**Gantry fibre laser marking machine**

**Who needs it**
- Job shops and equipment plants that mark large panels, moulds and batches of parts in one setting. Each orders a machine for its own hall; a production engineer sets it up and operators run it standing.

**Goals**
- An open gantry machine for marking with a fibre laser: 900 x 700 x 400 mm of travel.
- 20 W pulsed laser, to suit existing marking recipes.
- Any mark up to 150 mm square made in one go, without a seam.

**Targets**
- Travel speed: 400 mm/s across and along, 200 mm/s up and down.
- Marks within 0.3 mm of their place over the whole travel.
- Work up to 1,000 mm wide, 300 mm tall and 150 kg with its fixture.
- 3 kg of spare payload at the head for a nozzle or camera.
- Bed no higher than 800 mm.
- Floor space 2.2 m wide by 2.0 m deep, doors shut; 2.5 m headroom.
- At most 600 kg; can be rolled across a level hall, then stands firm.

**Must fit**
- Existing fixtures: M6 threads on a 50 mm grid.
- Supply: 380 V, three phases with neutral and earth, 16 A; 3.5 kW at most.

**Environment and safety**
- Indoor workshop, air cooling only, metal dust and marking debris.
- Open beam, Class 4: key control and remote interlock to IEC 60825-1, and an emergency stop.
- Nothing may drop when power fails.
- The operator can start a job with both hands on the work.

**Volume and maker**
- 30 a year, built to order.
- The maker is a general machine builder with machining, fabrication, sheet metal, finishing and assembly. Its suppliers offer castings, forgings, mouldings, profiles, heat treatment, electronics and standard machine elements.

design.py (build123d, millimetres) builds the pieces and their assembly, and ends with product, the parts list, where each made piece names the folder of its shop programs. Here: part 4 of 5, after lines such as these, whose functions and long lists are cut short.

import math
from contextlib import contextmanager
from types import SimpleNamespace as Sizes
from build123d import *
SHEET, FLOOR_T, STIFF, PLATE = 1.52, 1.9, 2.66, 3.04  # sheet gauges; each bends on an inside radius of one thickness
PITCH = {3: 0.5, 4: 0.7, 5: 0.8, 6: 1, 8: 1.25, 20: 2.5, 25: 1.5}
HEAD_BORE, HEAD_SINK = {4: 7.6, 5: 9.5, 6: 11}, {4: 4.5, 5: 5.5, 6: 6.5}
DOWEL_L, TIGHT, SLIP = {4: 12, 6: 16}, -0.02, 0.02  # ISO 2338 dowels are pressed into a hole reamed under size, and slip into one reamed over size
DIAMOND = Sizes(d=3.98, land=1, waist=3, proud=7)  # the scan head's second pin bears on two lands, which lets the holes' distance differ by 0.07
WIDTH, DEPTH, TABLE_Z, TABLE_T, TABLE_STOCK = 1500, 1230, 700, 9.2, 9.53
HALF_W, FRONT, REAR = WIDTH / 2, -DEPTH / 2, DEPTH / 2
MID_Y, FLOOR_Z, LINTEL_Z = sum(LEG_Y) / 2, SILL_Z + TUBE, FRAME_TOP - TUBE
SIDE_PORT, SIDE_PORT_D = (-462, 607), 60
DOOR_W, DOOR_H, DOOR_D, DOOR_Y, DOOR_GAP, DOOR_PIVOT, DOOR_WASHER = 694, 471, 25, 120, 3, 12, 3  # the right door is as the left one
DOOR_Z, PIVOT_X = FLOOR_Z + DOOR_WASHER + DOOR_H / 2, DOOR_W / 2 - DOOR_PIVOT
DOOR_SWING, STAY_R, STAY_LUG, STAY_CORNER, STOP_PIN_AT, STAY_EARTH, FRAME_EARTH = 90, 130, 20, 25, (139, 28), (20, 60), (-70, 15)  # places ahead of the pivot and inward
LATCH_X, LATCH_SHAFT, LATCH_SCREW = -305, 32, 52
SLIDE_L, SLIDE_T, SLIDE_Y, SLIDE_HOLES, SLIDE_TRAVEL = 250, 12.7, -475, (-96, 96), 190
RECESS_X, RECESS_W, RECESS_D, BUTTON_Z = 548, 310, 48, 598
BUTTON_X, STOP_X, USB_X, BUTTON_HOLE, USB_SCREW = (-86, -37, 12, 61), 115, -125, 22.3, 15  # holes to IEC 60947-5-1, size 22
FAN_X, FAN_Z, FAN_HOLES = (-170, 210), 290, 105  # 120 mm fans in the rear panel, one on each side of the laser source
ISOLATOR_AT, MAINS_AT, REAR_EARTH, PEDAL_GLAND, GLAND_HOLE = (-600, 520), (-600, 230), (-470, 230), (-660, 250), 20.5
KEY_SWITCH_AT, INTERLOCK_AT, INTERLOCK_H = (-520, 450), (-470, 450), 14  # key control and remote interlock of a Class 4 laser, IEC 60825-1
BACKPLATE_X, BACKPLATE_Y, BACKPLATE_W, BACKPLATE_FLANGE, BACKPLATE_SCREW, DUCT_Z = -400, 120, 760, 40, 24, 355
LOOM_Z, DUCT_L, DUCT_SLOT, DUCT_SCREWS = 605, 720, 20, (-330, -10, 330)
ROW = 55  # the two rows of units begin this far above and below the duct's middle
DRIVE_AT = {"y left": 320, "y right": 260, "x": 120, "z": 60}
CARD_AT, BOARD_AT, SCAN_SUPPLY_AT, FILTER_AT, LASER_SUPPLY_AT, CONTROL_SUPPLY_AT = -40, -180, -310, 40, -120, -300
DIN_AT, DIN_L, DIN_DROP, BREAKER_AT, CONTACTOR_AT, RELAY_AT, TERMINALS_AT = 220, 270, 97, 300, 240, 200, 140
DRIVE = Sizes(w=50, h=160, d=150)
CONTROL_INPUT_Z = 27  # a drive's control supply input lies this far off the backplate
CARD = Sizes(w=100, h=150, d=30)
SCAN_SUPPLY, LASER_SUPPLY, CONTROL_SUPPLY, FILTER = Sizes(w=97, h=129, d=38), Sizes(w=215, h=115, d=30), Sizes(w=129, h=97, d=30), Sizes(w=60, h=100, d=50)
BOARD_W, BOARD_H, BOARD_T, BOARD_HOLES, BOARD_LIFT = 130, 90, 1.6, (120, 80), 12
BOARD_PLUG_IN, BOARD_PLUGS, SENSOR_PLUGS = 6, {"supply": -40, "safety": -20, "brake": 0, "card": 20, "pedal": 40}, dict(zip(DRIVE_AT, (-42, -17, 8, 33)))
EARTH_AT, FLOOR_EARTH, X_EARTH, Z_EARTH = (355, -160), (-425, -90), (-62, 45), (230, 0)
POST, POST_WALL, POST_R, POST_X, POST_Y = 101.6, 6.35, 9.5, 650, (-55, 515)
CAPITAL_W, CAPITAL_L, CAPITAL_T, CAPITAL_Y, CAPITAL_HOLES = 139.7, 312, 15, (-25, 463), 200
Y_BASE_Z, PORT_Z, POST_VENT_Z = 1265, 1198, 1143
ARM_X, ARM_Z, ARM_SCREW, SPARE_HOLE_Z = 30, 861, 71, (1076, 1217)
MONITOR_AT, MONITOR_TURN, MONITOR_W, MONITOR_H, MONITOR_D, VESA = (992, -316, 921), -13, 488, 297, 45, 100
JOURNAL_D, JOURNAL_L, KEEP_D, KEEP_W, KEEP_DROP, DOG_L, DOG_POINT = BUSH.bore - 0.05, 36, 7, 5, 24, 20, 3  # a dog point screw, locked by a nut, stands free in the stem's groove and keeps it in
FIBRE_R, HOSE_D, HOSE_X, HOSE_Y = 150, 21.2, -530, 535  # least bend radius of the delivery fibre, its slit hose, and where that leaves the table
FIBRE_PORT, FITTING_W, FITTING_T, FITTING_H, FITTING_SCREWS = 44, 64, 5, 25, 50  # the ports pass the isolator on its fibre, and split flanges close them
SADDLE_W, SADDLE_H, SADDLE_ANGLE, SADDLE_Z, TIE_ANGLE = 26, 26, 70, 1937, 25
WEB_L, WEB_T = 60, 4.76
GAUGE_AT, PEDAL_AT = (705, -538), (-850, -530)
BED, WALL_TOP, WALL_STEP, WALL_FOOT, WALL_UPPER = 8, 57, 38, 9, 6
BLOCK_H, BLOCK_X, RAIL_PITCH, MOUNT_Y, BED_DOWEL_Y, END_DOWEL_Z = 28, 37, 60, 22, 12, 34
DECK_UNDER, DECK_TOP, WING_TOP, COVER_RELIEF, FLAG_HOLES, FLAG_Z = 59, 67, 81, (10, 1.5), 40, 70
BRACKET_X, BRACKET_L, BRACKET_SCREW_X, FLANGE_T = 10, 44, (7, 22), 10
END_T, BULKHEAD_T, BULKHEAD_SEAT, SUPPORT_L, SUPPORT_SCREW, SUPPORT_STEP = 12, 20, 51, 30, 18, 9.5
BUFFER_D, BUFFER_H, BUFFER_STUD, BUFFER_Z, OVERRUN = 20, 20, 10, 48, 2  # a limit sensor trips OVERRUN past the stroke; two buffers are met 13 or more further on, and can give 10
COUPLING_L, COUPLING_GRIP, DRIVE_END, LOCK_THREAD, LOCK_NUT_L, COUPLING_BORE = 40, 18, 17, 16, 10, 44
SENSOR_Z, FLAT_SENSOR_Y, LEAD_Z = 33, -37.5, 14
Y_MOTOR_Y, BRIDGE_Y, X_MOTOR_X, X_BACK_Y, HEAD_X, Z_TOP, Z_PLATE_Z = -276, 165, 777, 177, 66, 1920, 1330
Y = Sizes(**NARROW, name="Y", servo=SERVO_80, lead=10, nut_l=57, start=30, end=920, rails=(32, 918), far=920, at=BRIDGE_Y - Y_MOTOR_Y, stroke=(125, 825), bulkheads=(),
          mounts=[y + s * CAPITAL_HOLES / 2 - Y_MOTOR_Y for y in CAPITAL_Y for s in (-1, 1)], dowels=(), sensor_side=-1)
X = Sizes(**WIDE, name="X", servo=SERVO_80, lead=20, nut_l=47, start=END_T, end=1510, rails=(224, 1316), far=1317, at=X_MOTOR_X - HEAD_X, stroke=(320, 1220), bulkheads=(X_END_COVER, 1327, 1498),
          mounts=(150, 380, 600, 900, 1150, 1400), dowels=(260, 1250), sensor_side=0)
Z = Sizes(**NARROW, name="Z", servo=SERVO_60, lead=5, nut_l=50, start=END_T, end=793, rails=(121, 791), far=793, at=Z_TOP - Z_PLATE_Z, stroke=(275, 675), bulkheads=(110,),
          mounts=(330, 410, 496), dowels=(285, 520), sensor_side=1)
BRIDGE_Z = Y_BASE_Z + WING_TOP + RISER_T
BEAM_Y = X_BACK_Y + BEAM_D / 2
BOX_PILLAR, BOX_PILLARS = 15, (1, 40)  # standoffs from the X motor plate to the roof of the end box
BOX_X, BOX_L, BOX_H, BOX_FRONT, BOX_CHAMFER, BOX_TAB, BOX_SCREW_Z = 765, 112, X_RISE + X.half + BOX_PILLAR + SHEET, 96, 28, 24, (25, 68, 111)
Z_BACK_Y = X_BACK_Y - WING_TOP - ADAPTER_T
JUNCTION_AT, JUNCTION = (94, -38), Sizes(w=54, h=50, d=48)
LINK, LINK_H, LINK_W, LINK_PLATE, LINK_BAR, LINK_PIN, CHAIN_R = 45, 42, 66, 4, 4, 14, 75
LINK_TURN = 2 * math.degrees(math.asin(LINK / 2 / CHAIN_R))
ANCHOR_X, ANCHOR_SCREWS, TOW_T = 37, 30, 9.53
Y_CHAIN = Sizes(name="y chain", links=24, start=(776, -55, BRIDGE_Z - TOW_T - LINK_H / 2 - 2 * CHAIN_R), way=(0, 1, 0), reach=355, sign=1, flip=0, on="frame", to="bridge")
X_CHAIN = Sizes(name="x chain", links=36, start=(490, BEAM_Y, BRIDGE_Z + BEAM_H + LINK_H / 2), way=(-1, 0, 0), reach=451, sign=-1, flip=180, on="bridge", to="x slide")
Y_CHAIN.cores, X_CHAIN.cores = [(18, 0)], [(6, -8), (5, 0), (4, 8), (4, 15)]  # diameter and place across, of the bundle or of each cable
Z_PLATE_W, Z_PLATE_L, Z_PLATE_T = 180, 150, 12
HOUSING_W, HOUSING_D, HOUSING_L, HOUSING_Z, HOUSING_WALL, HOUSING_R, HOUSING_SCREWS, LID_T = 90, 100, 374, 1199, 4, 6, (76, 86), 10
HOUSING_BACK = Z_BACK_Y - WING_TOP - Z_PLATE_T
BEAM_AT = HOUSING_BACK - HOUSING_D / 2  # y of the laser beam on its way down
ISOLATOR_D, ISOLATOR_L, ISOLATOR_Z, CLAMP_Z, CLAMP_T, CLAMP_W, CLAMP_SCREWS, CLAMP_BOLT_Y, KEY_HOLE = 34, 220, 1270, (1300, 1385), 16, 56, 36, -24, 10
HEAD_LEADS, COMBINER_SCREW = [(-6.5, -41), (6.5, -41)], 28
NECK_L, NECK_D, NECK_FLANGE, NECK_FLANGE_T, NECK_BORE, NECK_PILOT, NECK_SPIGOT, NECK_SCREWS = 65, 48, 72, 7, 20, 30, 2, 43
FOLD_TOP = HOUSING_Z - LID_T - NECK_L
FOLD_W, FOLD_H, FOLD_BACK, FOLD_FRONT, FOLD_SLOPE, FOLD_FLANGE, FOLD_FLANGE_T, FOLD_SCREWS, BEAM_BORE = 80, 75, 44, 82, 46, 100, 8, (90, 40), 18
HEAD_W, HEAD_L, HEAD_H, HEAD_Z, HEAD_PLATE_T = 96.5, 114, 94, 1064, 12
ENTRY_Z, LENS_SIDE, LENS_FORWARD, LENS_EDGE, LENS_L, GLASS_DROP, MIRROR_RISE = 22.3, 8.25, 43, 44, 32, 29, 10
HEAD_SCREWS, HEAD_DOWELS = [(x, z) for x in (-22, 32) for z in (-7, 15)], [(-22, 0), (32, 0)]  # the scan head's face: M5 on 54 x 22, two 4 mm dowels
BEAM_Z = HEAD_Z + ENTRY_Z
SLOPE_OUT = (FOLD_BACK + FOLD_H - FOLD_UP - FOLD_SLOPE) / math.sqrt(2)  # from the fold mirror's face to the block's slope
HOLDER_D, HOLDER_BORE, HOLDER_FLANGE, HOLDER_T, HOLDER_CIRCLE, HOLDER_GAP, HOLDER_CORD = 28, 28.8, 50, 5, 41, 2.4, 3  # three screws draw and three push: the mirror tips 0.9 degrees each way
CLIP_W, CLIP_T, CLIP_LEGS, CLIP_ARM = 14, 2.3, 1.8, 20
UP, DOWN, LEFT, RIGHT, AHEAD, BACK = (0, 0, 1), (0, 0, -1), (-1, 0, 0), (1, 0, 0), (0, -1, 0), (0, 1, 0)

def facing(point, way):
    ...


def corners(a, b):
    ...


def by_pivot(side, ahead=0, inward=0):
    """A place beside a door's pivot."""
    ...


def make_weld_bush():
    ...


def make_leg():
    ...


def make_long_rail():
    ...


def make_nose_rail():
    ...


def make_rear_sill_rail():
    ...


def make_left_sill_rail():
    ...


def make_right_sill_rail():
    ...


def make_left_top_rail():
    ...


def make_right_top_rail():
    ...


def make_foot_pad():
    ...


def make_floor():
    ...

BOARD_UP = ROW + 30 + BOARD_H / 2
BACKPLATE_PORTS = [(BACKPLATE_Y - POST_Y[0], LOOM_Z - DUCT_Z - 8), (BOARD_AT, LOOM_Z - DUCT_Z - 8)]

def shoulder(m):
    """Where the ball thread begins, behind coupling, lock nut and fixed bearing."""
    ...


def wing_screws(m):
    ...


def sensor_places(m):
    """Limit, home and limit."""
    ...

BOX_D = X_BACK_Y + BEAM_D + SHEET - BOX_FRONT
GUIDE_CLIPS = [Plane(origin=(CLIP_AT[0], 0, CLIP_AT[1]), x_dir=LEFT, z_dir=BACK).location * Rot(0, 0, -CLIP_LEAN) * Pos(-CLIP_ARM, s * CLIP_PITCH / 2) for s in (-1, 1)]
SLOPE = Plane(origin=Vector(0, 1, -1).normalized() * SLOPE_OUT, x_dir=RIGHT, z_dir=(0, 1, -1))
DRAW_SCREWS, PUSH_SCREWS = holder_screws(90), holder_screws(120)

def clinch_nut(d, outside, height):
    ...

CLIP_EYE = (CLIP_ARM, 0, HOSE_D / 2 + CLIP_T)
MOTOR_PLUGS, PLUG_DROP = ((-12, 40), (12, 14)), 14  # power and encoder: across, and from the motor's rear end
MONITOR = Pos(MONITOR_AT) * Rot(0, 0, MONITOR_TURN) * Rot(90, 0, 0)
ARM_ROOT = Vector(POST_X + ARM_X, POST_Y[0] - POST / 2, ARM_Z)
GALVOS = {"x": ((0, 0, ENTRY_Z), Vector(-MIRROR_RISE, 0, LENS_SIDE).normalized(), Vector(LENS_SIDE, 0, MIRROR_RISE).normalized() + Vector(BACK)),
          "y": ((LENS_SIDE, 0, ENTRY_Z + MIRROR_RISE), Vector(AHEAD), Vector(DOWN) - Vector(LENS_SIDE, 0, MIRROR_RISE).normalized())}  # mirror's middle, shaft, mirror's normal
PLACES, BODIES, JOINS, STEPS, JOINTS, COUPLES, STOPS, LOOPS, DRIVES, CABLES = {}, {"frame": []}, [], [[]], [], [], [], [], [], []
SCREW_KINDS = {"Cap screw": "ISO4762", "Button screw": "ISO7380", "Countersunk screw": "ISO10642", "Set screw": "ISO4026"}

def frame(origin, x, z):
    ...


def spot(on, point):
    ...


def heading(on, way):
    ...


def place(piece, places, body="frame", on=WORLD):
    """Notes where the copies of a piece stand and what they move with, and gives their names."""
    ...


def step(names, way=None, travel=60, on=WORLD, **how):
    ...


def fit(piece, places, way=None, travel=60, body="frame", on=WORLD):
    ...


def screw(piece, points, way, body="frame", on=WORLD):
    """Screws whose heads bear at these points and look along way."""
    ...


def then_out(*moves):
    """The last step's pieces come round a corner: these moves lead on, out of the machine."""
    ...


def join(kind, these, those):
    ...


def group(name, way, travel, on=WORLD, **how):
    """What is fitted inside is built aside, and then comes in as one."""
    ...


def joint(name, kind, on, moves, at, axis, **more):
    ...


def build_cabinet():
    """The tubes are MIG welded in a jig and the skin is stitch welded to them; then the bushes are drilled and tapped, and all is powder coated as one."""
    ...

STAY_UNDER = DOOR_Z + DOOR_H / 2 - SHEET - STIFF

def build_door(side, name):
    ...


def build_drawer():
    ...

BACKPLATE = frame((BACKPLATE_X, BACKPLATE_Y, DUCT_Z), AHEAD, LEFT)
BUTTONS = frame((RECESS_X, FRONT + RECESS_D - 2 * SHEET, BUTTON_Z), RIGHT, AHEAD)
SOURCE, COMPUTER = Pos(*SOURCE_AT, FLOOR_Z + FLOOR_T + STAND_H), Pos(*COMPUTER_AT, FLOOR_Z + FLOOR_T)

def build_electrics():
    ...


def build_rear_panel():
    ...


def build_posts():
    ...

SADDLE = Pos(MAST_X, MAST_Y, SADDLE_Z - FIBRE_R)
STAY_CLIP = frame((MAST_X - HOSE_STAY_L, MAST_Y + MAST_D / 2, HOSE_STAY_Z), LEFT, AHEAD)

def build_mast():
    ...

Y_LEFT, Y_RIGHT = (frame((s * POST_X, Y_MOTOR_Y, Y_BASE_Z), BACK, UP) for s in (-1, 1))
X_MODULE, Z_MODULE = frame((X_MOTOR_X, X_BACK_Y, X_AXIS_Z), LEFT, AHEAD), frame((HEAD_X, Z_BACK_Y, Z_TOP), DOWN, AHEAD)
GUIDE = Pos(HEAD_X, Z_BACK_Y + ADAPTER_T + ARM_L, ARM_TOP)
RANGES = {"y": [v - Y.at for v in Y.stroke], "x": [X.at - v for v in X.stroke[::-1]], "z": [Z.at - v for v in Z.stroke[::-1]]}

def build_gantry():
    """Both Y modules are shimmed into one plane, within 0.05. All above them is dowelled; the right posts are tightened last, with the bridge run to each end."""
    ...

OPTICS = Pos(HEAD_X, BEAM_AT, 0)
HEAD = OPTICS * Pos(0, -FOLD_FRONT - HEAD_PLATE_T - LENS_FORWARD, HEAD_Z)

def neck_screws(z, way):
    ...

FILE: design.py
def build_optics():
    on, body, top, low = OPTICS, "z slide", HOUSING_Z + HOUSING_L, HOUSING_Z - LID_T
    with group("housing", AHEAD, 60):
        fit("Optical housing", [(0, 0, HOUSING_Z)], body=body, on=on)
        for z in CLAMP_Z:
            fit("Isolator clamp", [(0, 0, z)], UP, HOUSING_L, body, on)  # held in line by a mandrel until they are screwed tight
        fit("Z plate", [frame((HEAD_X, HOUSING_BACK + Z_PLATE_T, Z_PLATE_Z), RIGHT, AHEAD)], BACK, body=body)
        screw("Cap screw M5x20", [(s * CLAMP_SCREWS / 2, HOUSING_D / 2 + Z_PLATE_T - HEAD_SINK[5], z) for z in CLAMP_Z for s in (-1, 1)], BACK, body, on)
        fit("Housing top", [(0, 0, top)], UP, 30, body, on)
        screw("Cap screw M4x16", [(*p, top + LID_T - HEAD_SINK[4]) for p in corners(*HOUSING_SCREWS)], UP, body, on)
        with group("pointer", DOWN, 60):
            lid = fit("Housing bottom", [(0, 0, low)], body=body, on=on)
            join("press", fit("Lead grommet", [(*p, low) for p in HEAD_LEADS], UP, 15, body, on), lid)
            fit("Beam combiner", [(0, 0, HOUSING_Z)], UP, 30, body, on)
            screw("Cap screw M4x12", [(s * COMBINER_SCREW, 0, HOUSING_Z + 4) for s in (-1, 1)], UP, body, on)
        screw("Cap screw M4x16", [(*p, low + HEAD_SINK[4]) for p in corners(*HOUSING_SCREWS)], DOWN, body, on)
        with group("elbow", DOWN, 30):
            fold = on * Pos(0, 0, BEAM_Z)
            slope = fold * SLOPE.location
            fit("Fold block", [fold], body=body)
            with group("fold mirror", UP, 40, slope):
                holder = fit("Mirror holder", [(0, 0, HOLDER_GAP)], body=body, on=slope)
                fit("Holder seal", [(0, 0, HOLDER_GAP / 2)], DOWN, 40, body, slope)
                join("glue", fit("Fold mirror", [(0, 0, -SLOPE_OUT)], DOWN, 10, body, slope), holder)
            screw("Set screw M3x8", [(*p, 8) for p in PUSH_SCREWS], UP, body, slope)
            screw("Cap screw M3x16", [(*p, HOLDER_GAP + HOLDER_T) for p in DRAW_SCREWS], UP, body, slope)
            fit("Neck", [(0, 0, FOLD_TOP)], UP, 20, body, on)
            neck_screws(FOLD_TOP + NECK_FLANGE_T, UP)
        neck_screws(low - NECK_FLANGE_T, DOWN)
    screw("Cap screw M6x16", [(Z.at + a, b, WING_TOP + Z_PLATE_T - HEAD_SINK[6]) for a, b in wing_screws(Z)], UP, body, Z_MODULE)
    face = fold * frame((0, -FOLD_FRONT, 0), RIGHT, AHEAD)
    with group("scan head", AHEAD, 40):
        unit = place("Scan head", [HEAD], body)
        for axis, (centre, shaft, normal) in GALVOS.items():
            name, at = f"{axis} mirror", [frame(centre, normal, shaft)]
            galvo = place("Galvanometer", at, body, HEAD) + place("Scan mirror", at, name, HEAD)
            joint(name, "hinge", body, name, spot(HEAD, centre), heading(HEAD, shaft), range=[-10, 10])
            DRIVES.append({"joint": name, "by": galvo, "rated": 0.02, "peak": 0.1, "speed": 790})  # 7000 mm/s behind a 254 mm lens
            unit += galvo
        step(unit)
        with group("head plate", DOWN, 30, face):
            plate = fit("Head plate", [face], body=body)
            for piece, p in zip(("Dowel", "Diamond pin"), HEAD_DOWELS):  # the diamond's lands stand square to the line of the two pins
                join("press", fit(piece, [(*p, HEAD_PLATE_T + DIAMOND.proud - DOWEL_L[4])], UP, 15, body, face), plate)
        screw("Cap screw M5x16", [(*p, HEAD_SINK[5]) for p in HEAD_SCREWS], DOWN, body, face)
    screw("Cap screw M4x16", [(*p, -FOLD_FLANGE_T) for p in corners(*FOLD_SCREWS)], DOWN, body, face)
    step(place("Field lens", [(LENS_SIDE, 0, 0)], body, HEAD) + place("Field lens glass", [(LENS_SIDE, 0, -GLASS_DROP)], body, HEAD), DOWN)


def build_fibre():
    """Source, fibre and isolator are one unit. The capped isolator is led up through the table's port, over the saddle and down into its clamps; all that holds the hose closes round it afterwards."""
    body, lift = "z slide", 500
    isolator = fit("Output isolator", [(0, 0, ISOLATOR_Z)], UP, lift, body, OPTICS)
    then_out((HOSE_X - HEAD_X, 0, 0), (0, HOSE_Y - BEAM_AT, 0), (0, 0, DUCT_Z - ISOLATOR_Z - lift), (0, 300, 0))
    join("clamp", ["Isolator clamp-1", "Isolator clamp-2"], isolator)
    fit("Cap screw M4x35", [facing((22, CLAMP_BOLT_Y, z), RIGHT) for z in CLAMP_Z], RIGHT, 70, body, OPTICS)
    join("snap", screw("Hole plug", [(HOUSING_W / 2, CLAMP_BOLT_Y, z) for z in CLAMP_Z], RIGHT, body, OPTICS), ["Optical housing-1"])
    for on, body in ((Pos(HOSE_X, HOSE_Y, TABLE_Z), "frame"), (OPTICS * Pos(0, 0, HOUSING_Z + HOUSING_L + LID_T), "z slide")):
        for turn in (0, 180):
            fit("Hose fitting", [Rot(0, 0, turn)], UP, 30, body, on)
        screw("Button screw M4x12", [(*p, FITTING_T) for p in corners(FITTING_SCREWS, FITTING_SCREWS)], UP, body, on)
    for on, wall, body in ((STAY_CLIP, WEB_T, "frame"), *((GUIDE * clip, PLATE, "x slide") for clip in GUIDE_CLIPS)):
        fit("Hose clip", [(0, 0, 0)], UP, 30, body, on)
        screw("Cap screw M5x16", [(0, 0, CLIP_LEGS)], UP, body, on)
        screw("Nyloc nut M5", [(0, 0, -wall)], DOWN, body, on)
    ties = step(place("Hose tie", [Rot(0, s * TIE_ANGLE, 0) * Pos(0, 0, FIBRE_R) for s in (-1, 1)], "saddle", SADDLE), in_place="tied")
    join("tie", ties, ["Saddle cheek-1", "Saddle cheek-2"])


def build_console():
    fit("Monitor arm", [tuple(ARM_ROOT)], AHEAD)
    screw("Cap screw M6x12", [ARM_ROOT + Vector(0, -6, s * ARM_SCREW) for s in (-1, 1)], AHEAD)
    step(place("Monitor", [MONITOR]) + place("Monitor screen", [MONITOR]), UP, on=MONITOR)
    screw("Button screw M4x10", [(*p, -MONITOR_D - 3) for p in corners(VESA, VESA)], DOWN, on=MONITOR)
    join("rests", fit("Focus gauge", [(*GAUGE_AT, TABLE_Z)], UP), ["Table-1"])
    step(place("Pedal base", [(*PEDAL_AT, 0)]) + place("Pedal tread", [(*PEDAL_AT, 0)]), UP)


# ---------------------------------------------------------------- drag chains
def chain_pivots(chain, travel=0):
    """The pivots along the lower run, the bend and the upper run, from the fixed end, with the axis at travel."""
    reach, bend = chain.reach + chain.sign * travel, math.pi * CHAIN_R
    run = (chain.links * LINK - bend + reach) / 2

    def track(s):
        angle = min(max(s - run, 0), bend) / CHAIN_R
        return min(s, run) + CHAIN_R * math.sin(angle) - max(s - run - bend, 0), CHAIN_R * (1 - math.cos(angle))

    for _ in range(4):
        s, pivots = 0, [(0, 0)]
        for _ in range(chain.links):
            for _ in range(5):
                s += LINK - math.dist(track(s), pivots[-1])
            pivots.append(track(s))
        run += (reach - pivots[-1][0]) / 2
    return pivots


def chain_slopes(chain, travel=0):
    pivots = chain_pivots(chain, travel)
    return [math.degrees(math.atan2(abs(b[1] - a[1]), b[0] - a[0])) for a, b in zip(pivots, pivots[1:])]


def chain_turns(chain, travel=0):
    slopes = chain_slopes(chain, travel)
    return [b - a for a, b in zip([0] + slopes, slopes)]


def build_chain(chain, axis):
    """Links that the bend never reaches stay with their end; each of the others turns on the one before."""
    on, pivots, slopes, turns = frame(chain.start, chain.way, UP), chain_pivots(chain), chain_slopes(chain) + [180], chain_turns(chain)
    ends = [chain_slopes(chain, travel) for travel in RANGES[axis]]
    chain.rolling = [k for k in range(chain.links) if abs(ends[0][k] - ends[1][k]) > 0.001]
    before, chain.lane = chain.on, [(chain.on, spot(on, (-LINK, 0, 0)), chain.way)]
    step(place("Chain fixed end", [on], chain.on), in_place="threaded")
    for k, ((x, z), slope) in enumerate(zip(pivots, slopes)):
        body = f"{chain.name} {k + 1}" if k in chain.rolling else chain.on if k < chain.rolling[0] else chain.to
        link = on * Pos(x, 0, z) * Rot(0, -slope, 0)
        step(place("Chain link", [link], body) if k < chain.links else place("Chain moving end", [link * Rot(chain.flip, 0, 0)], body), in_place="threaded")
        step(place("Chain pivot", [facing((0, s * LINK_W / 2, 0), (0, s, 0)) for s in (-1, 1)], body, link), in_place="threaded")
        if k in chain.rolling:
            joint(body, "hinge", before, body, spot(link, (0, 0, 0)), heading(on, AHEAD), range=[round(-turns[k], 2), round(LINK_TURN - turns[k], 2)], limp=True)
        elif body != before:
            LOOPS.append({"between": [before, body], "at": spot(link, (0, 0, 0)), "axis": heading(on, AHEAD)})
        if chain.rolling[0] - 1 <= k <= chain.rolling[-1] + 1:
            chain.lane.append((body, spot(link, (LINK / 2, 0, 0)), heading(link, RIGHT)))
        before = body
    chain.lane.append((chain.to, spot(link, (LINK, 0, 0)), heading(link, RIGHT)))
    for end, x, body in ((on, -ANCHOR_X, chain.on), (link * Rot(chain.flip, 0, 0), ANCHOR_X, chain.to)):
        step(place(f"{axis.upper()} cable clamp", [frame(spot(end, (math.copysign(LINK / 2, x), 0, 0)), chain.way, UP)], body), in_place="threaded")
        screw("Button screw M4x12", [(x, s * ANCHOR_SCREWS / 2, LINK_BAR - LINK_H / 2) for s in (-1, 1)], UP, body, end)


def show():
    (x0, x1), (y0, y1), (z0, z1) = (RANGES[axis] for axis in "xyz")
    steps, start = [], (0, 0, 0, 0)
    for goal, count, marks in (((x0, y0, z0, -40), 13, True), ((0, 0, z1 / 2, 0), 13, False), ((x1, y1, z0, 20), 12, True), ((0, 0, 0, 0), 11, False)):
        for k in range(1, count + 1):
            move = {axis: a + (b - a) * k / count for axis, a, b in zip((*"xyz", "saddle"), start, goal)}
            for chain, axis in ((X_CHAIN, "x"), (Y_CHAIN, "y")):
                drawn, now = chain_turns(chain), chain_turns(chain, move[axis])
                move |= {f"{chain.name} {n + 1}": round(now[n] - drawn[n], 4) for n in chain.rolling}
            steps.append({"move": move, "seconds": 0.1, "steady": True})
        if marks:
            steps += [{"move": {"x mirror": a, "y mirror": b}, "seconds": 0.2} for a, b in ((10, 10), (-10, 10), (-10, -10), (0, 0))]
        start = goal
    return steps


# ================================================================ cables
def rounded(body, points, radius):
    """A run of straights whose corners are rounded, as (body, point, direction)."""
    points = [Vector(*p) for p in points]
    ways = [(b - a).normalized() for a, b in zip(points, points[1:])]
    way = [(body, points[0], ways[0])]
    for k, (a, b) in enumerate(zip(ways, ways[1:]), 1):
        room = [(points[k] - points[n]).length * (0.95 if n in (0, len(ways)) else 0.49) for n in (k - 1, k + 1)]
        cut = min(radius * math.tan(math.radians(a.get_angle(b)) / 2), *room)
        if cut > 0.1:
            way += [(body, points[k] - a * cut, a), (body, points[k] + b * cut, b)]
    return way + [(body, points[-1], ways[-1])]


def draped(body, points):
    """A lead that lies or hangs freely; the first and last points only give its direction."""
    points = [Vector(*p) for p in points]
    return [(body, p, ((b - p).normalized() + (p - a).normalized()).normalized()) for a, p, b in zip(points, points[1:], points[2:])]


def strand(way, offset):
    """One cable of a bundle: it keeps its place beside the bundle's middle through the bends."""
    offset, before, out = Vector(offset), Vector(*way[0][2]), []
    for body, point, ahead in way:
        ahead = Vector(*ahead)
        offset -= (before + ahead) * (offset.dot(ahead) / (1 + before.dot(ahead)))
        out.append((body, Vector(*point) + offset, ahead))
        before = ahead
    return out


def cable(d, *ways, finish="black rubber"):
    through = []
    for body, point, ahead in (stop for way in ways for stop in way):
        point = [round(v, 2) for v in point]
        if not through or math.dist(point, through[-1][1]) > 0.05:
            through.append([body, point, [round(v, 4) for v in ahead]])
    CABLES.append({"d": d, "finish": finish, "through": through})


def lead(d, points, finish="black rubber", body="frame"):
    cable(d, rounded(body, points, 3.5 * d), finish=finish)


def on_plate(x, y, z=20):
    return spot(BACKPLATE, (x, y, z))


def wire_cabinet():
    rear, end = REAR - SHEET, DUCT_L / 2 + 45
    lane_x, lane_y, _ = on_plate(-end, 0)
    front_y = on_plate(end, 0)[1]
    board = BOARD_UP - BOARD_H / 2 + BOARD_PLUG_IN

    def to_duct(x, y, way):
        return [on_plate(way * end, 0), on_plate(x, 0), on_plate(x, y)]

    for d, colour, a, b in [(6, "brown", (BREAKER_AT - 20, -ROW), (FILTER_AT + 20, -ROW)), (6, "brown", (FILTER_AT, -ROW), (TERMINALS_AT - 20, -ROW)), (6, "brown", (TERMINALS_AT + 20, -ROW), (CONTACTOR_AT, -ROW)),
                            *[(7, "black", (CONTACTOR_AT, -ROW), (x, ROW)) for x in DRIVE_AT.values()], *[(4, "grey", (CARD_AT + 20, ROW), (x - 20, ROW)) for x in DRIVE_AT.values()],
                            *[(5, "brown", (TERMINALS_AT, -ROW), to) for to in ((CONTROL_SUPPLY_AT + 20, -ROW), (SCAN_SUPPLY_AT + 30, ROW))], (5, "brown", (CONTACTOR_AT, -ROW), (LASER_SUPPLY_AT + 60, -ROW)),
                            *[(4, "red", (CONTROL_SUPPLY_AT - 20, -ROW), to) for to in ((RELAY_AT, -ROW), (CARD_AT, ROW))], (3, "blue", (RELAY_AT, -ROW), (CONTACTOR_AT + 20, -ROW)),
                            (3, "blue", (RELAY_AT, -ROW), (CARD_AT + 40, ROW)), (3, "blue", (CONTACTOR_AT, -ROW), (RELAY_AT, -ROW)), *[(5, "yellow", (RELAY_AT, -ROW), (x + 20, ROW)) for x in DRIVE_AT.values()]]:
        lead(d, [on_plate(*a), on_plate(a[0], 0), on_plate(b[0], 0), on_plate(*b)] if abs(a[0] - b[0]) > 20 else [on_plate(*a), on_plate(a[0], -10), on_plate(b[0], 10), on_plate(*b)], f"{colour} plastic")
    for x in DRIVE_AT.values():  # the drives' control inputs are fed ahead of the contactor
        lead(5, [on_plate(*p, CONTROL_INPUT_Z) for p in ((TERMINALS_AT + 20, -ROW), (TERMINALS_AT + 20, 0), (x, 0), (x, ROW))], "brown plastic")
    pad = BOARD_LIFT + BOARD_T + 2
    for a, x in zip(((CONTROL_SUPPLY_AT - 40, -ROW), (RELAY_AT, -ROW), (DRIVE_AT["z"] + 20, ROW), (CARD_AT - 20, ROW)), BOARD_PLUGS.values()):
        lead(4, [on_plate(*a, pad), on_plate(a[0], 0, pad), on_plate(BOARD_AT + x, 0, pad), on_plate(BOARD_AT + x, board, pad)], "red plastic")
    lead(3, [on_plate(TERMINALS_AT + 20, -DIN_DROP - 42, 10), on_plate(TERMINALS_AT + 20, EARTH_AT[1], 10), on_plate(EARTH_AT[0] - 30, EARTH_AT[1], 2), on_plate(EARTH_AT[0] - 5, EARTH_AT[1], 2)], "green plastic")
    start, z = on_plate(TERMINALS_AT - 20, -DIN_DROP - 42, BACKPLATE_X - FLOOR_EARTH[0]), FLOOR_Z + FLOOR_T + 2
    lead(3, [start, (*start[:2], z), (FLOOR_EARTH[0], FLOOR_EARTH[1] + 5, z)], "green plastic")
    for s, door in ((-1, "left door"), (1, "right door")):
        a, b = Vector(*by_pivot(s, FRAME_EARTH[0], FRAME_EARTH[1] + 5), LINTEL_Z - 1), Vector(*by_pivot(s, STAY_EARTH[0], STAY_EARTH[1] - 5), STAY_UNDER - 1)
        cable(3, [("frame", a, DOWN), ("frame", a + (0, 0, -50), DOWN), (door, (a + b) / 2 + (0, 0, -100), (b - a).normalized()), (door, b + (0, 0, -50), UP), (door, b, UP)], finish="green plastic")
    x, z = ISOLATOR_AT
    lead(11, [(x, REAR + 400, 5.5), (x, REAR + 90, 5.5), (x, REAR + 90, MAINS_AT[1]), (x, rear - 55, MAINS_AT[1]), (x, rear - 55, z - 160), (x, rear - 35, z - 80), (x, rear - 35, z - 20)])
    lead(8, [(x + 15, rear - 35, z), (lane_x, rear - 35, z), (lane_x, rear - 35, DUCT_Z), on_plate(BREAKER_AT, 0), on_plate(BREAKER_AT, -ROW)], "brown plastic")
    for (x, z), back in ((KEY_SWITCH_AT, rear - 50), (INTERLOCK_AT, REAR - 9)):
        lead(4, [(x, back, z), (x, lane_y, z), (x, lane_y, DUCT_Z), *to_duct(RELAY_AT, -ROW, -1)], "grey plastic")
    x, z = REAR_EARTH
    lead(3, [(x, rear - 2, z + 5), (x, rear - 2, z + 30), (x, lane_y, DUCT_Z), *to_duct(TERMINALS_AT - 20, -ROW, -1)], "green plastic")
    for x, colour in [(x + a, colour) for x in FAN_X for a, colour in ((-2, "red"), (2, "black"))]:
        lead(2, [(x, rear - 12, FAN_Z + 60), (x, rear - 12, FAN_Z + 90), (x, lane_y, FAN_Z + 90), (BACKPLATE_X / 2, lane_y, DUCT_Z), *to_duct(CONTROL_SUPPLY_AT - 40, -ROW, -1)], f"{colour} plastic")
    for d, x, to in ((7, -60, (LASER_SUPPLY_AT - 60, -ROW)), (4, -30, (RELAY_AT, -ROW)), (7, 0, (CARD_AT - 40, ROW))):
        start = spot(SOURCE, (x, -125, 48))
        lead(d, [start, (start[0], start[1] - 90, start[2]), (start[0], start[1] - 200, DUCT_Z), (start[0], front_y, DUCT_Z), *to_duct(*to, 1)])
    for d, x, to in ((6, -90, (TERMINALS_AT, -ROW)), (4, -60, (CARD_AT, ROW))):
        start = spot(COMPUTER, (x, -100, 35))
        lead(d, [start, (start[0], front_y, start[2]), (start[0], front_y, DUCT_Z), *to_duct(*to, 1)])
    for k, (x, to) in enumerate(zip((*BUTTON_X, STOP_X), ((RELAY_AT, -ROW), (CARD_AT, ROW), (CARD_AT, ROW), (CARD_AT, ROW), (RELAY_AT, -ROW)))):
        start, across = spot(BUTTONS, (x, 0, -SHEET - 50)), RECESS_X + 5 * (k - 1.5)
        lead(4, [start, (start[0], start[1] + 28, BUTTON_Z), (across, start[1] + 58, BUTTON_Z), (across, front_y, BUTTON_Z), (across, front_y, DUCT_Z), *to_duct(*to, 1)], "grey plastic")
    start, across, port = spot(BUTTONS, (USB_X, 0, -SHEET - 30)), RECESS_X - 12.5, spot(COMPUTER, (0, -100, 35))
    lead(4, [start, (start[0], start[1] + 80, BUTTON_Z), (across, start[1] + 80, BUTTON_Z), (across, front_y - 20, BUTTON_Z), (across, front_y - 20, port[2]), (across, *port[1:])])
    x, y = PEDAL_GLAND
    floor = [(*PEDAL_AT, 14), (PEDAL_AT[0], PEDAL_AT[1] + 60, 14), (-840, -400, 3), (-806, -294, 3), (-813, -140, 3), (-849, -105, 3), (-838, -10, 3), (-858, 45, 3), (-815, 180, 3), (-778, 185, 3), (-758, 125, 3), (-708, 75, 3),
             (-672, 170, 3), (-715, 280, 3), (-770, 295, 3), (-792, 360, 3), (-745, 480, 3), (-680, 420, 3), (x, y + 60, 12), (x, y, 80), (x, y, 130)]
    cable(6, draped("frame", floor), rounded("frame", [(x, y, 130), (x, y, 215), (x, lane_y, 215), (x, lane_y, DUCT_Z), on_plate(-end, 0, pad + 1), on_plate(BOARD_AT + BOARD_PLUGS["pedal"], 0, pad + 1), on_plate(BOARD_AT + BOARD_PLUGS["pedal"], board, pad + 1)], 21))
    hole = Vector(HALF_W, SIDE_PORT[0], SIDE_PORT[1] - 16)
    over_door = DOOR_Z + DOOR_H / 2 + 28  # the mains lead is dressed above the right door until it is ahead of its swing
    for k, (x, sag) in enumerate(((-170, [(790, -150, over_door), (785, -270, over_door)]), (-105, [(885, -270, 660)]))):  # mains; video and USB
        slot, plug = hole + Vector(0, 6 * k - 3, 0), spot(COMPUTER, (60 + 30 * k, -100, 35))
        socket, below = spot(MONITOR, (x, -110, -32)), spot(MONITOR, (x, -135, -32))
        onward = [(plug[0], front_y - 40, plug[2]), plug] if k else [(RECESS_X, front_y, DUCT_Z), *to_duct(TERMINALS_AT, -ROW, 1)]
        lead(5, [socket, below, *sag, (785, -370 + 60 * k, slot.Z), slot + Vector(35, 0, 0), (RECESS_X + 6 * k, slot.Y, slot.Z - 4), (RECESS_X + 6 * k, front_y - 40, slot.Z - 4), *onward])
    lead(3, [(*GAUGE_AT, TABLE_Z + 44), (*GAUGE_AT, TABLE_Z + 60), spot(MONITOR, (-135, -190, 0)), spot(MONITOR, (-135, -165, -32)), spot(MONITOR, (-135, -110, -32))], "white plastic")


def plugs(m, on):
    """Where the power and encoder cables end on a module's motor."""
    return [Vector(*spot(on, (z - m.servo.length, x, m.axis - m.servo.square / 2 - PLUG_DROP))) for x, z in MOTOR_PLUGS]


def from_cabinet(way, axis, k):
    """From the top of the axis's drive (power, encoder), or from the interface board (sensors), to where the bundle begins."""
    first = way[0][1]
    if k < 2:
        start = Vector(*on_plate(DRIVE_AT[axis] - 8, ROW + DRIVE.h, 85 + 35 * k))
        return rounded("frame", [start, (start.X, start.Y, first.Z), (start.X, first.Y, first.Z), first], 20)
    start = Vector(*on_plate(BOARD_AT + SENSOR_PLUGS[axis], BOARD_UP + BOARD_H / 2 - BOARD_PLUG_IN, BOARD_LIFT + BOARD_T + 2))
    return rounded("frame", [start, (start.X, start.Y, first.Z), (start.X - 30, start.Y - 80, first.Z), (start.X - 30, first.Y, first.Z), first], 16)


def sensor_tails(m, on):
    return [spot(on, (x, m.sensor_side * (m.half + 5), DECK_UNDER - 32)) for x in sensor_places(m)]

def wire_gantry():
    sizes, y, z = (6, 5, 4), POST_Y[0], on_plate(*BACKPLATE_PORTS[0])[2]
    three = [(0, -3.5, 0), (0, 3.5, 0), (0, 0, 6)]
    for name, on, route in (("y left", Y_LEFT, [(-570, y, z), (-POST_X, y, z), (-POST_X, y, PORT_Z), (-POST_X, y - 65, PORT_Z)]),
                            ("y right", Y_RIGHT, [(BACKPLATE_X - 12, y + 13, z), (POST_X, y + 13, z), (POST_X, y + 13, PORT_Z + 4), (POST_X + 58, y + 13, PORT_Z + 4)])):
        for k, offset in enumerate(three):
            way = strand(rounded("frame", route, 28), offset)
            last = way[-1][1]
            out = [last] if on is Y_LEFT else [last, last + Vector(24, 0, 0), last + Vector(30, -60, 22)]
            if k < 2:
                plug = plugs(Y, on)[k]
                cable(sizes[k], from_cabinet(way, name, k), way, rounded("frame", [*out, (plug.X, plug.Y, out[-1].Z), plug], 20))
                continue
            tails = sensor_tails(Y, on)
            x, low = tails[0][0], Y_BASE_Z - CAPITAL_T - 8
            cable(sizes[k], from_cabinet(way, name, k), way, rounded("frame", [*out, (out[-1].X, tails[0][1] + 60, out[-1].Z), (x, tails[0][1], low - 12), tails[0]], 16), finish="#23285a plastic")
            for tail in tails[1:]:
                lead(3, [tail, (x, tail[1], Y_BASE_Z + 8), (x, tails[0][1] + 3, Y_BASE_Z + 8), (x, tails[0][1] + 3, tails[0][2])])
    (cx, _, cz), rise = Y_CHAIN.start, BOX_X + 30
    upper, side = cz + 2 * CHAIN_R, POST_X + 77
    lower_run = (rounded("frame", [(BACKPLATE_X - 12, y - 6, z), (POST_X, y - 6, z), (POST_X, y - 6, PORT_Z - 2), (side, y - 6, PORT_Z - 2), (side - 8, y - 105, cz), (cx, y - 105, cz), Y_CHAIN.lane[0][1]], 26)
                 + Y_CHAIN.lane[1:] + rounded("bridge", [Y_CHAIN.lane[-1][1], (cx + 4, BEAM_Y - 12, upper), (rise, BEAM_Y - 16, BRIDGE_Z + 12), (rise, BEAM_Y - 16, BRIDGE_Z + 30)], 26)[1:])
    top = X_CHAIN.start[2]
    upper_run = [("bridge", (BOX_X - 10, BEAM_Y, top + 12), LEFT), ("bridge", (X_CHAIN.start[0] + 130, BEAM_Y, top + 16), LEFT), *X_CHAIN.lane]
    for n in range(6):
        axis, k = "xz"[n // 3], n % 3
        way = strand(lower_run, (0, 6.2 * math.cos(n * math.pi / 3), 6.2 * math.sin(n * math.pi / 3)))
        last = way[-1][1]
        if axis == "z":
            onward = strand(upper_run, (0, X_CHAIN.cores[k][1], 0))
            first, out = onward[0][1], onward[-1][1]
            plug = plugs(Z, Z_MODULE)[k] if k < 2 else Vector(*spot(Z_MODULE, (*JUNCTION_AT, -JUNCTION.d)))
            behind = plug.Y + 28
            rest = [rounded("bridge", [last, last + Vector(0, 0, 30), (last.X, first.Y, first.Z - 45), (last.X, first.Y, first.Z), first], 20), onward,
                    rounded("x slide", [out, out + Vector(36, 0, 0), (out.X + 36, behind, out.Z + 30), (plug.X, behind, plug.Z - 45), (plug.X, behind, plug.Z), plug], 20)]
        elif k < 2:
            plug = plugs(X, X_MODULE)[k]
            rest = [rounded("bridge", [last, last + Vector(0, 0, 14), (plug.X - 32, plug.Y + 42, plug.Z - 6), (plug.X, plug.Y + 36, plug.Z), plug], 19)]
        else:
            inside = [spot(X_MODULE, (x, v, w)) for x, v, w in ((-6, -X.rail_y, LEAD_Z), (120, -X.rail_y, LEAD_Z), (180, FLAT_SENSOR_Y, LEAD_Z - 2), (sensor_places(X)[0] - 12.5, FLAT_SENSOR_Y, BED + 3))]
            rest = [rounded("bridge", [last, (last.X, last.Y, inside[0][2]), (last.X, *inside[0][1:]), *inside[1:]], 14)]
        cable(sizes[k], from_cabinet(way, axis, k), way, *rest)
    start, entry, last = Vector(*on_plate(TERMINALS_AT + 20, -ROW)), lower_run[0][1], lower_run[-1][1]
    lug, far_lug, onward = Vector(*spot(X_MODULE, (-2, *X_EARTH))), Vector(*spot(Z_MODULE, (*Z_EARTH, -2))), strand(upper_run, (0, X_CHAIN.cores[3][1], 0))
    first, out = onward[0][1], onward[-1][1]
    cable(4, rounded("frame", [start, start + (0, 0, 2 * ROW), (entry.X - 30, entry.Y, entry.Z - 50), entry + (-30, 0, 0), entry], 14), lower_run,
          rounded("bridge", [last, (last.X, last.Y, lug.Z), lug + (0, 25, 0), lug + (0, 5, 0)], 14), finish="green plastic")
    cable(4, rounded("bridge", [lug + (0, 0, 5), (lug.X, lug.Y, first.Z), (last.X, first.Y, first.Z), first], 14), onward,
          rounded("x slide", [out, out + (50, 0, 0), (out.X + 50, far_lug.Y, far_lug.Z), far_lug + (5, 0, 0)], 14), finish="green plastic")
    first, home, far = sensor_places(X)
    for a, b in ((first, home), (home, far)):
        lead(3, [spot(X_MODULE, (x, FLAT_SENSOR_Y, BED + 2.5)) for x in (a + 12.5, b - 12.5)], body="bridge")
    box = spot(Z_MODULE, (JUNCTION_AT[0], JUNCTION_AT[1] + JUNCTION.w / 2, -20))
    for tail in sensor_tails(Z, Z_MODULE):
        x = tail[0] + 1
        lead(3, [tail, (x, Z_BACK_Y - 10, tail[2]), (x, Z_BACK_Y - 10, box[2] - 90), (x, box[1], box[2] - 40), (x, *box[1:]), box], body="x slide")


HOSE_RISER = [(-524, 570, 930), (-505, 716, 1270)]
HOSE_BOW = [(-493, 751, 1640), (-488, 750, 1799)]
HOSE_LOOP = [(-185, 767, 1865), (-57, 927, 1718), (15, 930, 1646), (77, 870, 1592), (99, 763, 1570), (-3, 534, 1577), (25, 332, 1655)]
HOSE_ARCH = [(7, 221, 1976), (8, 55, 2019), (23, -65, 1931), (51, -93, 1774)]


def wire_optics():
    """The hose holds the delivery fibre, the scan head's two cables and the pointer's lead. It slides nowhere: its loop from saddle to clips is the slack for X and Y, and its arch from there to the housing rolls with Z."""
    top = HOUSING_Z + HOUSING_L + LID_T
    foot = [("frame", (HOSE_X, HOSE_Y, TABLE_Z + z), UP) for z in (FITTING_T, FITTING_H)]
    stay = [("frame", spot(STAY_CLIP, CLIP_EYE), UP)]
    saddle = [("saddle", spot(on, (0, 0, FIBRE_R)), heading(on, RIGHT)) for on in (SADDLE * Rot(0, s * SADDLE_ANGLE / 2, 0) for s in (-1, 0, 1))]
    clips = [("x slide", spot(GUIDE * clip, CLIP_EYE), heading(clip, BACK)) for clip in GUIDE_CLIPS]
    mouth = [("z slide", (HEAD_X, BEAM_AT, top + z), DOWN) for z in (FITTING_H, FITTING_T)]
    hose = foot
    for points, held in ((HOSE_RISER, stay), (HOSE_BOW, saddle), (HOSE_LOOP, clips), (HOSE_ARCH, mouth)):
        span, half = [hose[-1][1], *points, held[0][1]], len(points) // 2
        hose += draped(hose[-1][0], span)[:half] + draped(held[0][0], span)[half:] + held
    cable(HOSE_D, hose)
    source, plug = Vector(*spot(SOURCE, (70, -125, 60))), spot(HEAD, (0, LENS_FORWARD + 20, 78))
    turn = FIBRE_R + 8

    def from_unit(x, unit, z):
        start = on_plate(x, ROW + unit.h)
        return [start, (*start[:2], z), (HOSE_X, start[1], z)]

    def to_head(x, y):
        return [(x, y, top - 100), (x, y, plug[2]), (x, plug[1] - BEAM_AT, plug[2])]

    for d, colour, radius, offset, below, above in (
            (6, "yellow", FIBRE_R, (0, 0, 0), [source, source + (0, -turn, 0), source + (-2 * turn, -turn, 0), (source.X - 2 * turn, HOSE_Y, TABLE_Z - turn)], [(0, 0, ISOLATOR_Z + ISOLATOR_L)]),
            (5, "black", 21, (-5.5, 0, 0), from_unit(CARD_AT, CARD, LOOM_Z), to_head(*HEAD_LEADS[0])),
            (5, "black", 21, (-1, -5.5, 0), from_unit(SCAN_SUPPLY_AT, SCAN_SUPPLY, LOOM_Z - 16), to_head(*HEAD_LEADS[1])),
            (3, "grey", 12, (3.5, -3, 0), from_unit(CARD_AT + 25, CARD, LOOM_Z - 8), [(34, 0, top - 100), (34, 0, HOUSING_Z + 60), (34, 30, HOUSING_Z + 22), (6, 30, HOUSING_Z + 22)])):
        way = strand(hose, offset)
        first, last = way[0][1], way[-1][1]
        cable(d, rounded("frame", [*below, (first.X, first.Y, below[-1][2]), first], radius), way,
              rounded("z slide", [last, last + (0, 0, -35), *(spot(OPTICS, p) for p in above)], radius), finish=f"{colour} plastic")


def build_cables():
    wire_cabinet()
    wire_gantry()
    wire_optics()


def build():
    build_cabinet()
    build_electrics()
    build_drawer()
    build_door(-1, "left")
    build_door(1, "right")
    build_posts()
    build_gantry()
    build_optics()
    build_chain(Y_CHAIN, "y")
    build_chain(X_CHAIN, "x")
    with group("end box", RIGHT, BOX_L + 30):
        box = fit("End box", [(BOX_X, BOX_FRONT, BRIDGE_Z)], body="bridge")
        join("weld", box, fit("End box side", [(BOX_X + BOX_L - SHEET, BOX_FRONT, BRIDGE_Z)], RIGHT, body="bridge"))
    screw("Button screw M4x8", [(BOX_X - BOX_TAB / 2, BOX_FRONT + BOX_D, BRIDGE_Z + z) for z in BOX_SCREW_Z], BACK, "bridge")
    screw("Button screw M4x8", [(BOX_X + END_T / 2, X_BACK_Y - z, BRIDGE_Z + BOX_H) for z in BOX_PILLARS], UP, "bridge")
    build_mast()
    build_fibre()
    build_rear_panel()
    build_console()
    build_cables()


# ================================================================ bill of materials
WHITE, RED, SILVER, BLACK = "#d3d3c6 paint", "#a3221f paint", "#cfd1d2 anodised aluminium", "black plastic"
STEEL, DC01, ALLOY, PROFILE, ALLOY_SHEET = "mild steel S235", "steel DC01", "aluminium 6061-T6", "aluminium 6063-T6", "aluminium 5052-H32"
MADE = [
    (STEEL, WHITE, "Leg, Long rail, Nose rail, Rear rail, Rear sill rail, Left sill rail, Right sill rail, Left top rail, Right top rail, Foot pad, Sole plate, Post head, Gusset, Front left post, "
                   "Rear left post, Front right post, Rear right post, Mast base, Mast, Mast sleeve, Saddle stem, Saddle web, Hose stay, Weld bush, Small weld bush, Stop pin"),
    (DC01, WHITE, "Floor, Front panel, Side panel, Rear panel, Fascia, Drawer cheek, Button recess, Button plate, Door, Door stay, Door jamb, Shelf, Chain trough, Hood, Chain fence, End box, End box side, Chain arm, Hose guide, "
                  "Front chip tray, Middle chip tray, Rear chip tray, Saddle, Saddle cheek"),
    (DC01, "#8c1f24 paint", "Drawer front, Drawer tray"),
    (STEEL, "#bfc1c6 nickel", "Table"),
    (STEEL, "zinc steel", "Tow plate, Bearing cap, X bearing cap"),
    ("galvanised steel DX51D", "zinc steel", "Backplate, Source stand"),
    (PROFILE, SILVER, "Y channel, X channel, Z channel, Bridge beam"),
    (PROFILE, RED, "Optical housing"),
    (ALLOY, "#8c1f24 anodised aluminium", "Y motor block, Z motor plate, Z end plate"),
    (ALLOY, SILVER, "Y end plate, X motor plate, X bulkhead, X tail block, Z bulkhead, Bearing block, X bearing block, Nut bracket, X nut bracket, Carriage, X carriage, Riser, Z adapter, Z plate, "
                    "Housing top, Housing bottom, Isolator clamp, Neck, Fold block, Mirror holder, Head plate"),
    (ALLOY_SHEET, SILVER, "Scale strip, Bridge end cap, Y cover, X cover, X end cover, Z cover"),
    ("FR4", "green", "Interface board"),
]


def thread(d, start, end, male=False, pitch=None):
    return {"male": male, "d": d, "pitch": pitch or PITCH[d], "from": list(start), "to": list(end)}


def along_z(d, z0, z1, male=False, pitch=None, at=((0, 0),)):
    return [thread(d, (*p, z0), (*p, z1), male, pitch) for p in at]


def bought(name, material, finish, grams, threads=None):
    return {"bought": name, "material": material, "finish": finish, "grams": round(grams, 1), **({"threads": threads} if threads else {})}


def module_parts():
    parts = {}
    for m in (Y, X, Z):
        b, length = m.ball, m.far - shoulder(m)
        guide, spindle = f"profile rail and carriage {m.rail.w}, sealed, two carriages a rail", f"ball screw and nut {b.d} x {m.lead}, thread {length} long"
        fixed, loose = f"angular contact ball bearing pair {7001 + (m is X)} DB, sealed", f"BEARING {6002 if m is X else 6000}"
        motor = f"AC servo motor {m.servo.square} mm, 220 V {m.servo.watts} W, {m.servo.torque} N m, 3000 rpm, 23-bit encoder" + (", 24 V spring brake" if m is Z else "")
        shared = {"Guide block": bought(guide, "bearing steel", "ground steel", 240 if m is X else 180, along_z(m.rail.screw, BLOCK_H, BLOCK_H - m.rail.deep, at=corners(m.rail.holes, m.rail.holes))),
                  "Fixed bearing outer": bought(fixed, "bearing steel", "ground steel", 32), "Fixed bearing inner": bought(fixed, "bearing steel", "ground steel", 16),
                  "Floating bearing outer": {"bought": loose}, "Floating bearing inner": {"bought": loose},
                  "Lock nut": bought(f"bearing lock nut M{b.fixed[0]} x 1 with locking set screw", "steel", "blackened steel", 16, along_z(b.fixed[0], 0, LOCK_NUT_L + 2, pitch=1)),
                  "Circlip": bought(f"external circlip DIN 471 {b.loose[0]} x 1", "spring steel", "blackened steel", 0.5) | {"flexible": True}}
        parts |= {"X " + name.lower() if m is X else name: entry for name, entry in shared.items()}
        parts |= {f"{m.name} rail": bought(guide, "bearing steel", "ground steel", (2.08 if m is X else 1.45) * (m.rails[1] - m.rails[0])),
                  f"{m.name} ball screw": bought(spindle, "bearing steel", "bright steel", b.d ** 2 * 0.006 * length, along_z(b.d, 0, length, True, m.lead) + along_z(b.fixed[0], -b.fixed[2] - LOCK_THREAD, 2 - b.fixed[2], True, 1)),
                  f"{m.name} ball nut": bought(spindle, "bearing steel", "grey steel", 380 if m is X else 230, along_z(b.d, FLANGE_T - m.nut_l, FLANGE_T, pitch=m.lead)),
                  f"{m.name} coupling": bought(f"disc coupling with clamp hubs, {m.servo.shaft} to {b.drive} mm", "aluminium", "aluminium", 95),
                  f"Servo {m.servo.watts} W stator": bought(motor, "aluminium", "black paint" if m is Z else "aluminium", 650 if m is Z else 1300),
                  f"Servo {m.servo.watts} W rotor": bought(motor, "steel", "bright steel", 250 if m is Z else 500),
                  f"Servo {m.servo.watts} W encoder": bought(motor, "aluminium", "black paint", 550)}
    return parts


def pieces():
    foot, castor, latch = "levelling foot M20 x 90, base 100, rubber pad, 1000 kg", "swivel castor, top plate 100 x 85, 84 x 38 nylon, 250 kg", "swing handle cabinet latch with cam, detent and key lock"
    slide, switch = "ball-bearing drawer slide 35 x 250, 25 kg, with end stops and hold-in detent", "rotary main switch 3 poles, 400 V 20 A"
    button, stop = "lit pushbutton switch for a 22 mm hole, flush, 1 NO, 24 V", "mushroom emergency stop switch for a 22 mm hole, twist release, 2 NC"
    source, head = "pulsed fibre laser source 1064 nm, 20 W, 24 V 150 W, with fans, a stop input and 5 m of fibre", "galvanometer scan head 10 mm with two servo motors, mirrors and drivers, XY2-100, 15 V"
    lens, monitor, pedal, chain = "F-theta lens 254 mm, field 175", "monitor 21 inch, 230 V 20 W", "foot switch, momentary, 10 A 250 V", "drag chain 34 x 50, pitch 45, R75, with end brackets"
    key, interlock = "key switch for a 22 mm hole, two positions, key free only when off, 2 NO, 24 V", "M12 panel socket, 4 poles, 24 V 4 A, M20 x 1.5, with a bridging plug that links 1-2 and 3-4"
    barrel, collar = along_z(22, -14, 0, True, 1.5), along_z(22, 0, -14, pitch=1.5)
    fan_filter = "fan filter 120 x 120, frame and snap-on cover with a washable mat"
    made = {name: {"folder": name.lower().replace(" ", "_"), "material": material, "finish": finish} for material, finish, names in MADE for name in names.split(", ")}
    made["Z end plate"]["folder"] = made["Y end plate"]["folder"]
    screws = {name: {"bought": f"{standard} {name.split()[-1]}", "finish": "zinc steel"} for name in PLACES for kind, standard in SCREW_KINDS.items() if name.startswith(kind)}
    return made | screws | module_parts() | {
        "Nut M4": {"bought": "ISO4032 M4"}, "Nut M6": {"bought": "ISO4032 M6"}, "Foot lock nut": {"bought": "ISO4035 M20"}, "Nyloc nut M5": {"bought": "ISO7040 M5"}, "Dowel": {"bought": "ISO2338 4x12"},
        "Large dowel": {"bought": "ISO2338 6x16"}, "Holder seal": {"bought": "ORING 28x3"}, "Wide washer": bought("wide washer ISO 7093, 4.3 x 12 x 1", "steel", "zinc steel", 0.8),
        "Diamond pin": bought(f"diamond locating pin, hardened and ground, shank 4 m6, head {DIAMOND.d} x {DIAMOND.proud}, {DOWEL_L[4]} long", "tool steel", "ground steel", 0.9),
        "Module shim": bought("pack of slotted shims 50 x 50, leaves from 0.05, 1.5 in all", "stainless steel", "bright steel", 25),
        "Backplate shim": bought("pack of slotted shims 50 x 50, leaves from 0.5, 3 in all", "stainless steel", "bright steel", 50),
        "Swivel bush": bought("flanged plain bearing bush 10 x 12 x 15, flange 18 x 1", "acetal", "dark grey plastic", 1),
        "Dog screw M6x20": bought("dog point set screw ISO 4028 M6 x 20", "steel", "zinc steel", 3, along_z(6, 0, DOG_POINT - DOG_L, True)),
        "Hose tie": bought("cable tie 4.8 x 200", "PA6", "#d3d3c6 plastic", 1.2) | {"flexible": True}, "Hole plug": bought("snap-in blanking plug 10 for walls to 4", "PP", BLACK, 0.6),
        "Clinch nut M3": {"bought": "CLINCH M3"}, "Clinch nut M4": {"bought": "CLINCH M4"}, "Door washer": bought("thrust washer 8.4 x 16 x 3", "acetal", "white plastic", 0.6),
        "Hose clip": bought("rubber-lined steel P-clip 21 for an M5 screw", "steel", "black rubber", 10), "Lead grommet": bought("rubber grommet sleeve, 5 mm cable in a 9 mm hole", "rubber", "black rubber", 0.5),
        "Table grommet": bought("snap-in cable grommet 50 for walls to 10", "PP", "#a9abad plastic", 8), "Safety washer": bought("ribbed safety washer 8.4 x 13 x 0.8", "spring steel", "zinc steel", 0.5),
        "Box standoff": bought("hexagon standoff M4 x 15, male and female", "steel", "zinc steel", 5, along_z(4, 0, -8, True) + along_z(4, BOX_PILLAR, BOX_PILLAR - 8)),
        "Levelling foot": bought(foot, "steel", "chrome", 900, along_z(20, 50, 140, True)), "Levelling foot pad": bought(foot, "rubber", "#c8561c plastic", 70),
        "Castor fork": bought(castor, "steel", "black paint", 600), "Castor wheel": bought(castor, "PA6", BLACK, 190),
        "Door pivot": bought("hinge shoulder bolt ISO 7379, 8 x 10, M6", "steel", "blackened steel", 12, along_z(6, 0, -11, True)),
        "Latch housing": bought(latch, "zinc", "black paint", 140, along_z(4, 0, -5.2, at=[(0, s * LATCH_SCREW) for s in (-1, 1)])),
        "Latch handle": bought(latch, "zinc", "black paint", 55, along_z(4, DOOR_D + SHEET + 2.8, DOOR_D + SHEET - 7.2)), "Latch cam": bought(latch, "steel", "zinc steel", 18),
        "Drawer slide outer": bought(slide, "steel", "zinc steel", 120), "Drawer slide inner": bought(slide, "steel", "zinc steel", 130, along_z(4, SLIDE_T, 5, at=[(x, 0) for x in SLIDE_HOLES])),
        "Keyboard": bought("cordless keyboard", "ABS", BLACK, 480),
        "Servo drive": bought("AC servo drive 220 V 750 W with separate control input L1C L2C, safe torque off, dynamic brake and alarm contact", "PC", "light grey plastic", 1200),
        "Marking card": bought("laser marking and four-axis motion card in its case, 24 V 10 W", "aluminium", "#2456a8 paint", 350),
        "Scanner supply": bought("enclosed power supply, dual 15 V 100 W", "aluminium", "aluminium", 450), "Laser supply": bought("enclosed power supply 24 V 350 W, 14.6 A", "aluminium", "aluminium", 760),
        "Control supply": bought("enclosed power supply 24 V 108 W, 4.5 A", "aluminium", "aluminium", 340), "Mains filter": bought("mains filter, three phases and neutral, 400 V 16 A", "steel", "zinc steel", 600),
        "Wiring duct": bought("slotted wiring duct 40 x 50", "PVC", "#7d8aa6 plastic", 250), "DIN rail": bought("DIN rail 35 x 7.5", "steel", "zinc steel", 90),
        "Circuit breaker": bought("circuit breaker 3 poles C16, 400 V, in place of a fuse", "PA6", "white plastic", 330), "Contactor": bought("contactor 3 poles 18 A with mirror contact, coil 24 V", "PA6", "dark grey plastic", 380),
        "Safety relay": bought("safety relay, two channels, 24 V, with feedback loop", "PA6", "yellow plastic", 190), "Terminal row": bought("row of twelve DIN rail terminals, 4 mm2, with earth terminals and a 4 A fuse terminal for each small load", "PA6", "grey plastic", 130),
        "Earth lug": bought("ring terminal M4 for the earth wire", "copper", "tin", 0.6), "Toothed washer": bought("toothed lock washer DIN 6798 A 4.3", "spring steel", "zinc steel", 0.1),
        "Standoff": bought("hexagon standoff M3 x 12, male and female", "brass", "brass", 2.4, along_z(3, 0, -6, True) + along_z(3, BOARD_LIFT, BOARD_LIFT - 8)),
        "Grommet": bought("snap-in cable grommet 50 for walls to 3", "PP", "#a9abad plastic", 6), "Post grommet": bought("snap-in cable grommet 50 for walls to 6.5", "PP", "#a9abad plastic", 7),
        "Panel grommet": bought("snap-in cable grommet 50 for walls to 1.6", "PP", "#a9abad plastic", 5), "Side port": bought("desk cable grommet 60, flange 70, with cap", "ABS", "#a9abad plastic", 16),
        "Laser source": bought(source, "aluminium", "dark grey paint", 7500), "Output isolator": bought("output isolator and collimator, delivered on the fibre of the laser source", "aluminium", "black paint", 600),
        "Computer": bought("fanless industrial computer, 230 V 60 W", "aluminium", "dark grey paint", 3200), "Fan": bought("axial fan 120 x 120 x 25, 24 V 4 W, 135 m3/h", "PBT", BLACK, 160),
        "Filter frame": bought(fan_filter, "ABS", BLACK, 14), "Filter mat": bought(fan_filter, "ABS", BLACK, 35),
        "Cable gland": bought("cable gland M20 x 1.5", "PA6", BLACK, 10, along_z(20, 0, -9, True, 1.5)), "Gland nut": bought("hex lock nut M20 x 1.5", "PA6", BLACK, 2, along_z(20, 0, 5, pitch=1.5)),
        "Hose fitting": bought("half of a split conduit flange 64 x 64 for 21.2 mm slit hose", "PA6", BLACK, 16),
        "Main switch knob": bought(switch, "PA6", "red plastic", 45, barrel), "Main switch contacts": bought(switch, "PA6", "grey plastic", 110, collar),
        "Key switch": bought(key, "zinc", "chrome", 60, barrel), "Key switch contacts": bought(key, "PA6", "grey plastic", 33, collar),
        "Interlock socket": bought(interlock, "brass", "nickel", 25, along_z(20, 0, -9, True, 1.5) + along_z(12, INTERLOCK_H, INTERLOCK_H - 9, pitch=1)),
        "Interlock plug": bought(interlock, "brass", "nickel", 15, along_z(12, 0, -8, True, 1)),
        "Button bezel": bought(button, "zinc", "chrome", 25, barrel), "Button lens": bought(button, "PC", "#22c888 plastic", 3), "Button contacts": bought(button, "PA6", "grey plastic", 33, collar),
        "Stop head": bought(stop, "PA6", "#b3201f plastic", 28, barrel), "Stop contacts": bought(stop, "PA6", "grey plastic", 32, collar), "Stop disc": bought("yellow backing disc 60 mm", "PC", "#e0c020 plastic", 3),
        "USB socket": bought("USB A panel socket", "PVC", BLACK, 12, along_z(3, 0, -8, at=[(0, s * USB_SCREW) for s in (-1, 1)])),
        "Buffer": bought("urethane buffer 20 x 20, 90 Shore A, stud M6", "rubber", "black rubber", 12, along_z(6, 0, -BUFFER_STUD, True)),
        "Limit sensor": bought("inductive proximity sensor, top sensing, 4 mm range, 24 V", "PBT", BLACK, 15), "Flat sensor": bought("inductive proximity sensor, flat, 2.5 mm range, 24 V", "PBT", BLACK, 8),
        "Junction box": bought("sensor junction box, four ways", "ABS", "light grey plastic", 70),
        "Beam combiner": bought("beam combiner with red pointer diode, 5 V 5 mW", "aluminium", "black paint", 90), "Fold mirror": bought("dielectric mirror 25 x 3, 1064 and 650 nm", "glass", "chrome", 3),
        "Scan head": bought(head, "aluminium", "#dcdddd paint", 1500, along_z(79, 0, 8, pitch=1, at=[(LENS_SIDE, 0)]) + [thread(5, (x, LENS_FORWARD, ENTRY_Z + z), (x, LENS_FORWARD - 12, ENTRY_Z + z)) for x, z in HEAD_SCREWS]),
        "Galvanometer": bought(head, "steel", "black paint", 70), "Scan mirror": bought(head, "steel", "chrome", 3),
        "Field lens": bought(lens, "aluminium", "black paint", 200, along_z(79, 0, 7, True, 1)), "Field lens glass": bought(lens, "glass", "clear", 250),
        "Monitor arm": bought("folding monitor wall arm, VESA 100, 10 kg", "aluminium", "#8b8d8e paint", 1100),
        "Monitor": bought(monitor, "ABS", "#25262a plastic", 2000, along_z(4, -MONITOR_D, 8 - MONITOR_D, at=corners(VESA, VESA))), "Monitor screen": bought(monitor, "glass", "#d9e2fb plastic", 500),
        "Focus gauge": bought("laser distance sensor in an aluminium case, USB 5 V", "aluminium", "#9c9da2 paint", 280),
        "Pedal base": bought(pedal, "steel", "zinc steel", 150), "Pedal tread": bought(pedal, "ABS", "#d9962a plastic", 70),
        "Chain link": bought(chain, "PA6", "#232427 plastic", 38), "Chain fixed end": bought(chain, "PA6", "#232427 plastic", 30), "Chain moving end": bought(chain, "PA6", "#232427 plastic", 30),
        "Chain pivot": bought(chain, "acetal", "#d2b53c plastic", 1.8), "Y cable clamp": bought(chain, "rubber", "black rubber", 22), "X cable clamp": bought(chain, "rubber", "black rubber", 25),
    }


def copies(name, piece):
    return [location * piece for location in PLACES[name]]


if __name__ == "__main__":
    build()
    assembly = Compound(children=[
        *copies("Long rail", make_long_rail()),  # Long rail
        *copies("Rear sill rail", make_rear_sill_rail()),  # Rear sill rail
        *copies("Left sill rail", make_left_sill_rail()),  # Left sill rail
        *copies("Right sill rail", make_right_sill_rail()),  # Right sill rail
        *copies("Leg", make_leg()),  # Leg
        *copies("Foot pad", make_foot_pad()),  # Foot pad
        *copies("Weld bush", make_weld_bush()),  # Weld bush
        *copies("Floor", make_floor()),  # Floor
        *copies("Clinch nut M4", clinch_nut(4, 7.9, 2)),  # Clinch nut M4
        *copies("Left top rail", make_left_top_rail()),  # Left top rail
        *copies("Right top rail", make_right_top_rail()),  # Right top rail
        *copies("Nose rail", make_nose_rail()),  # Nose rail
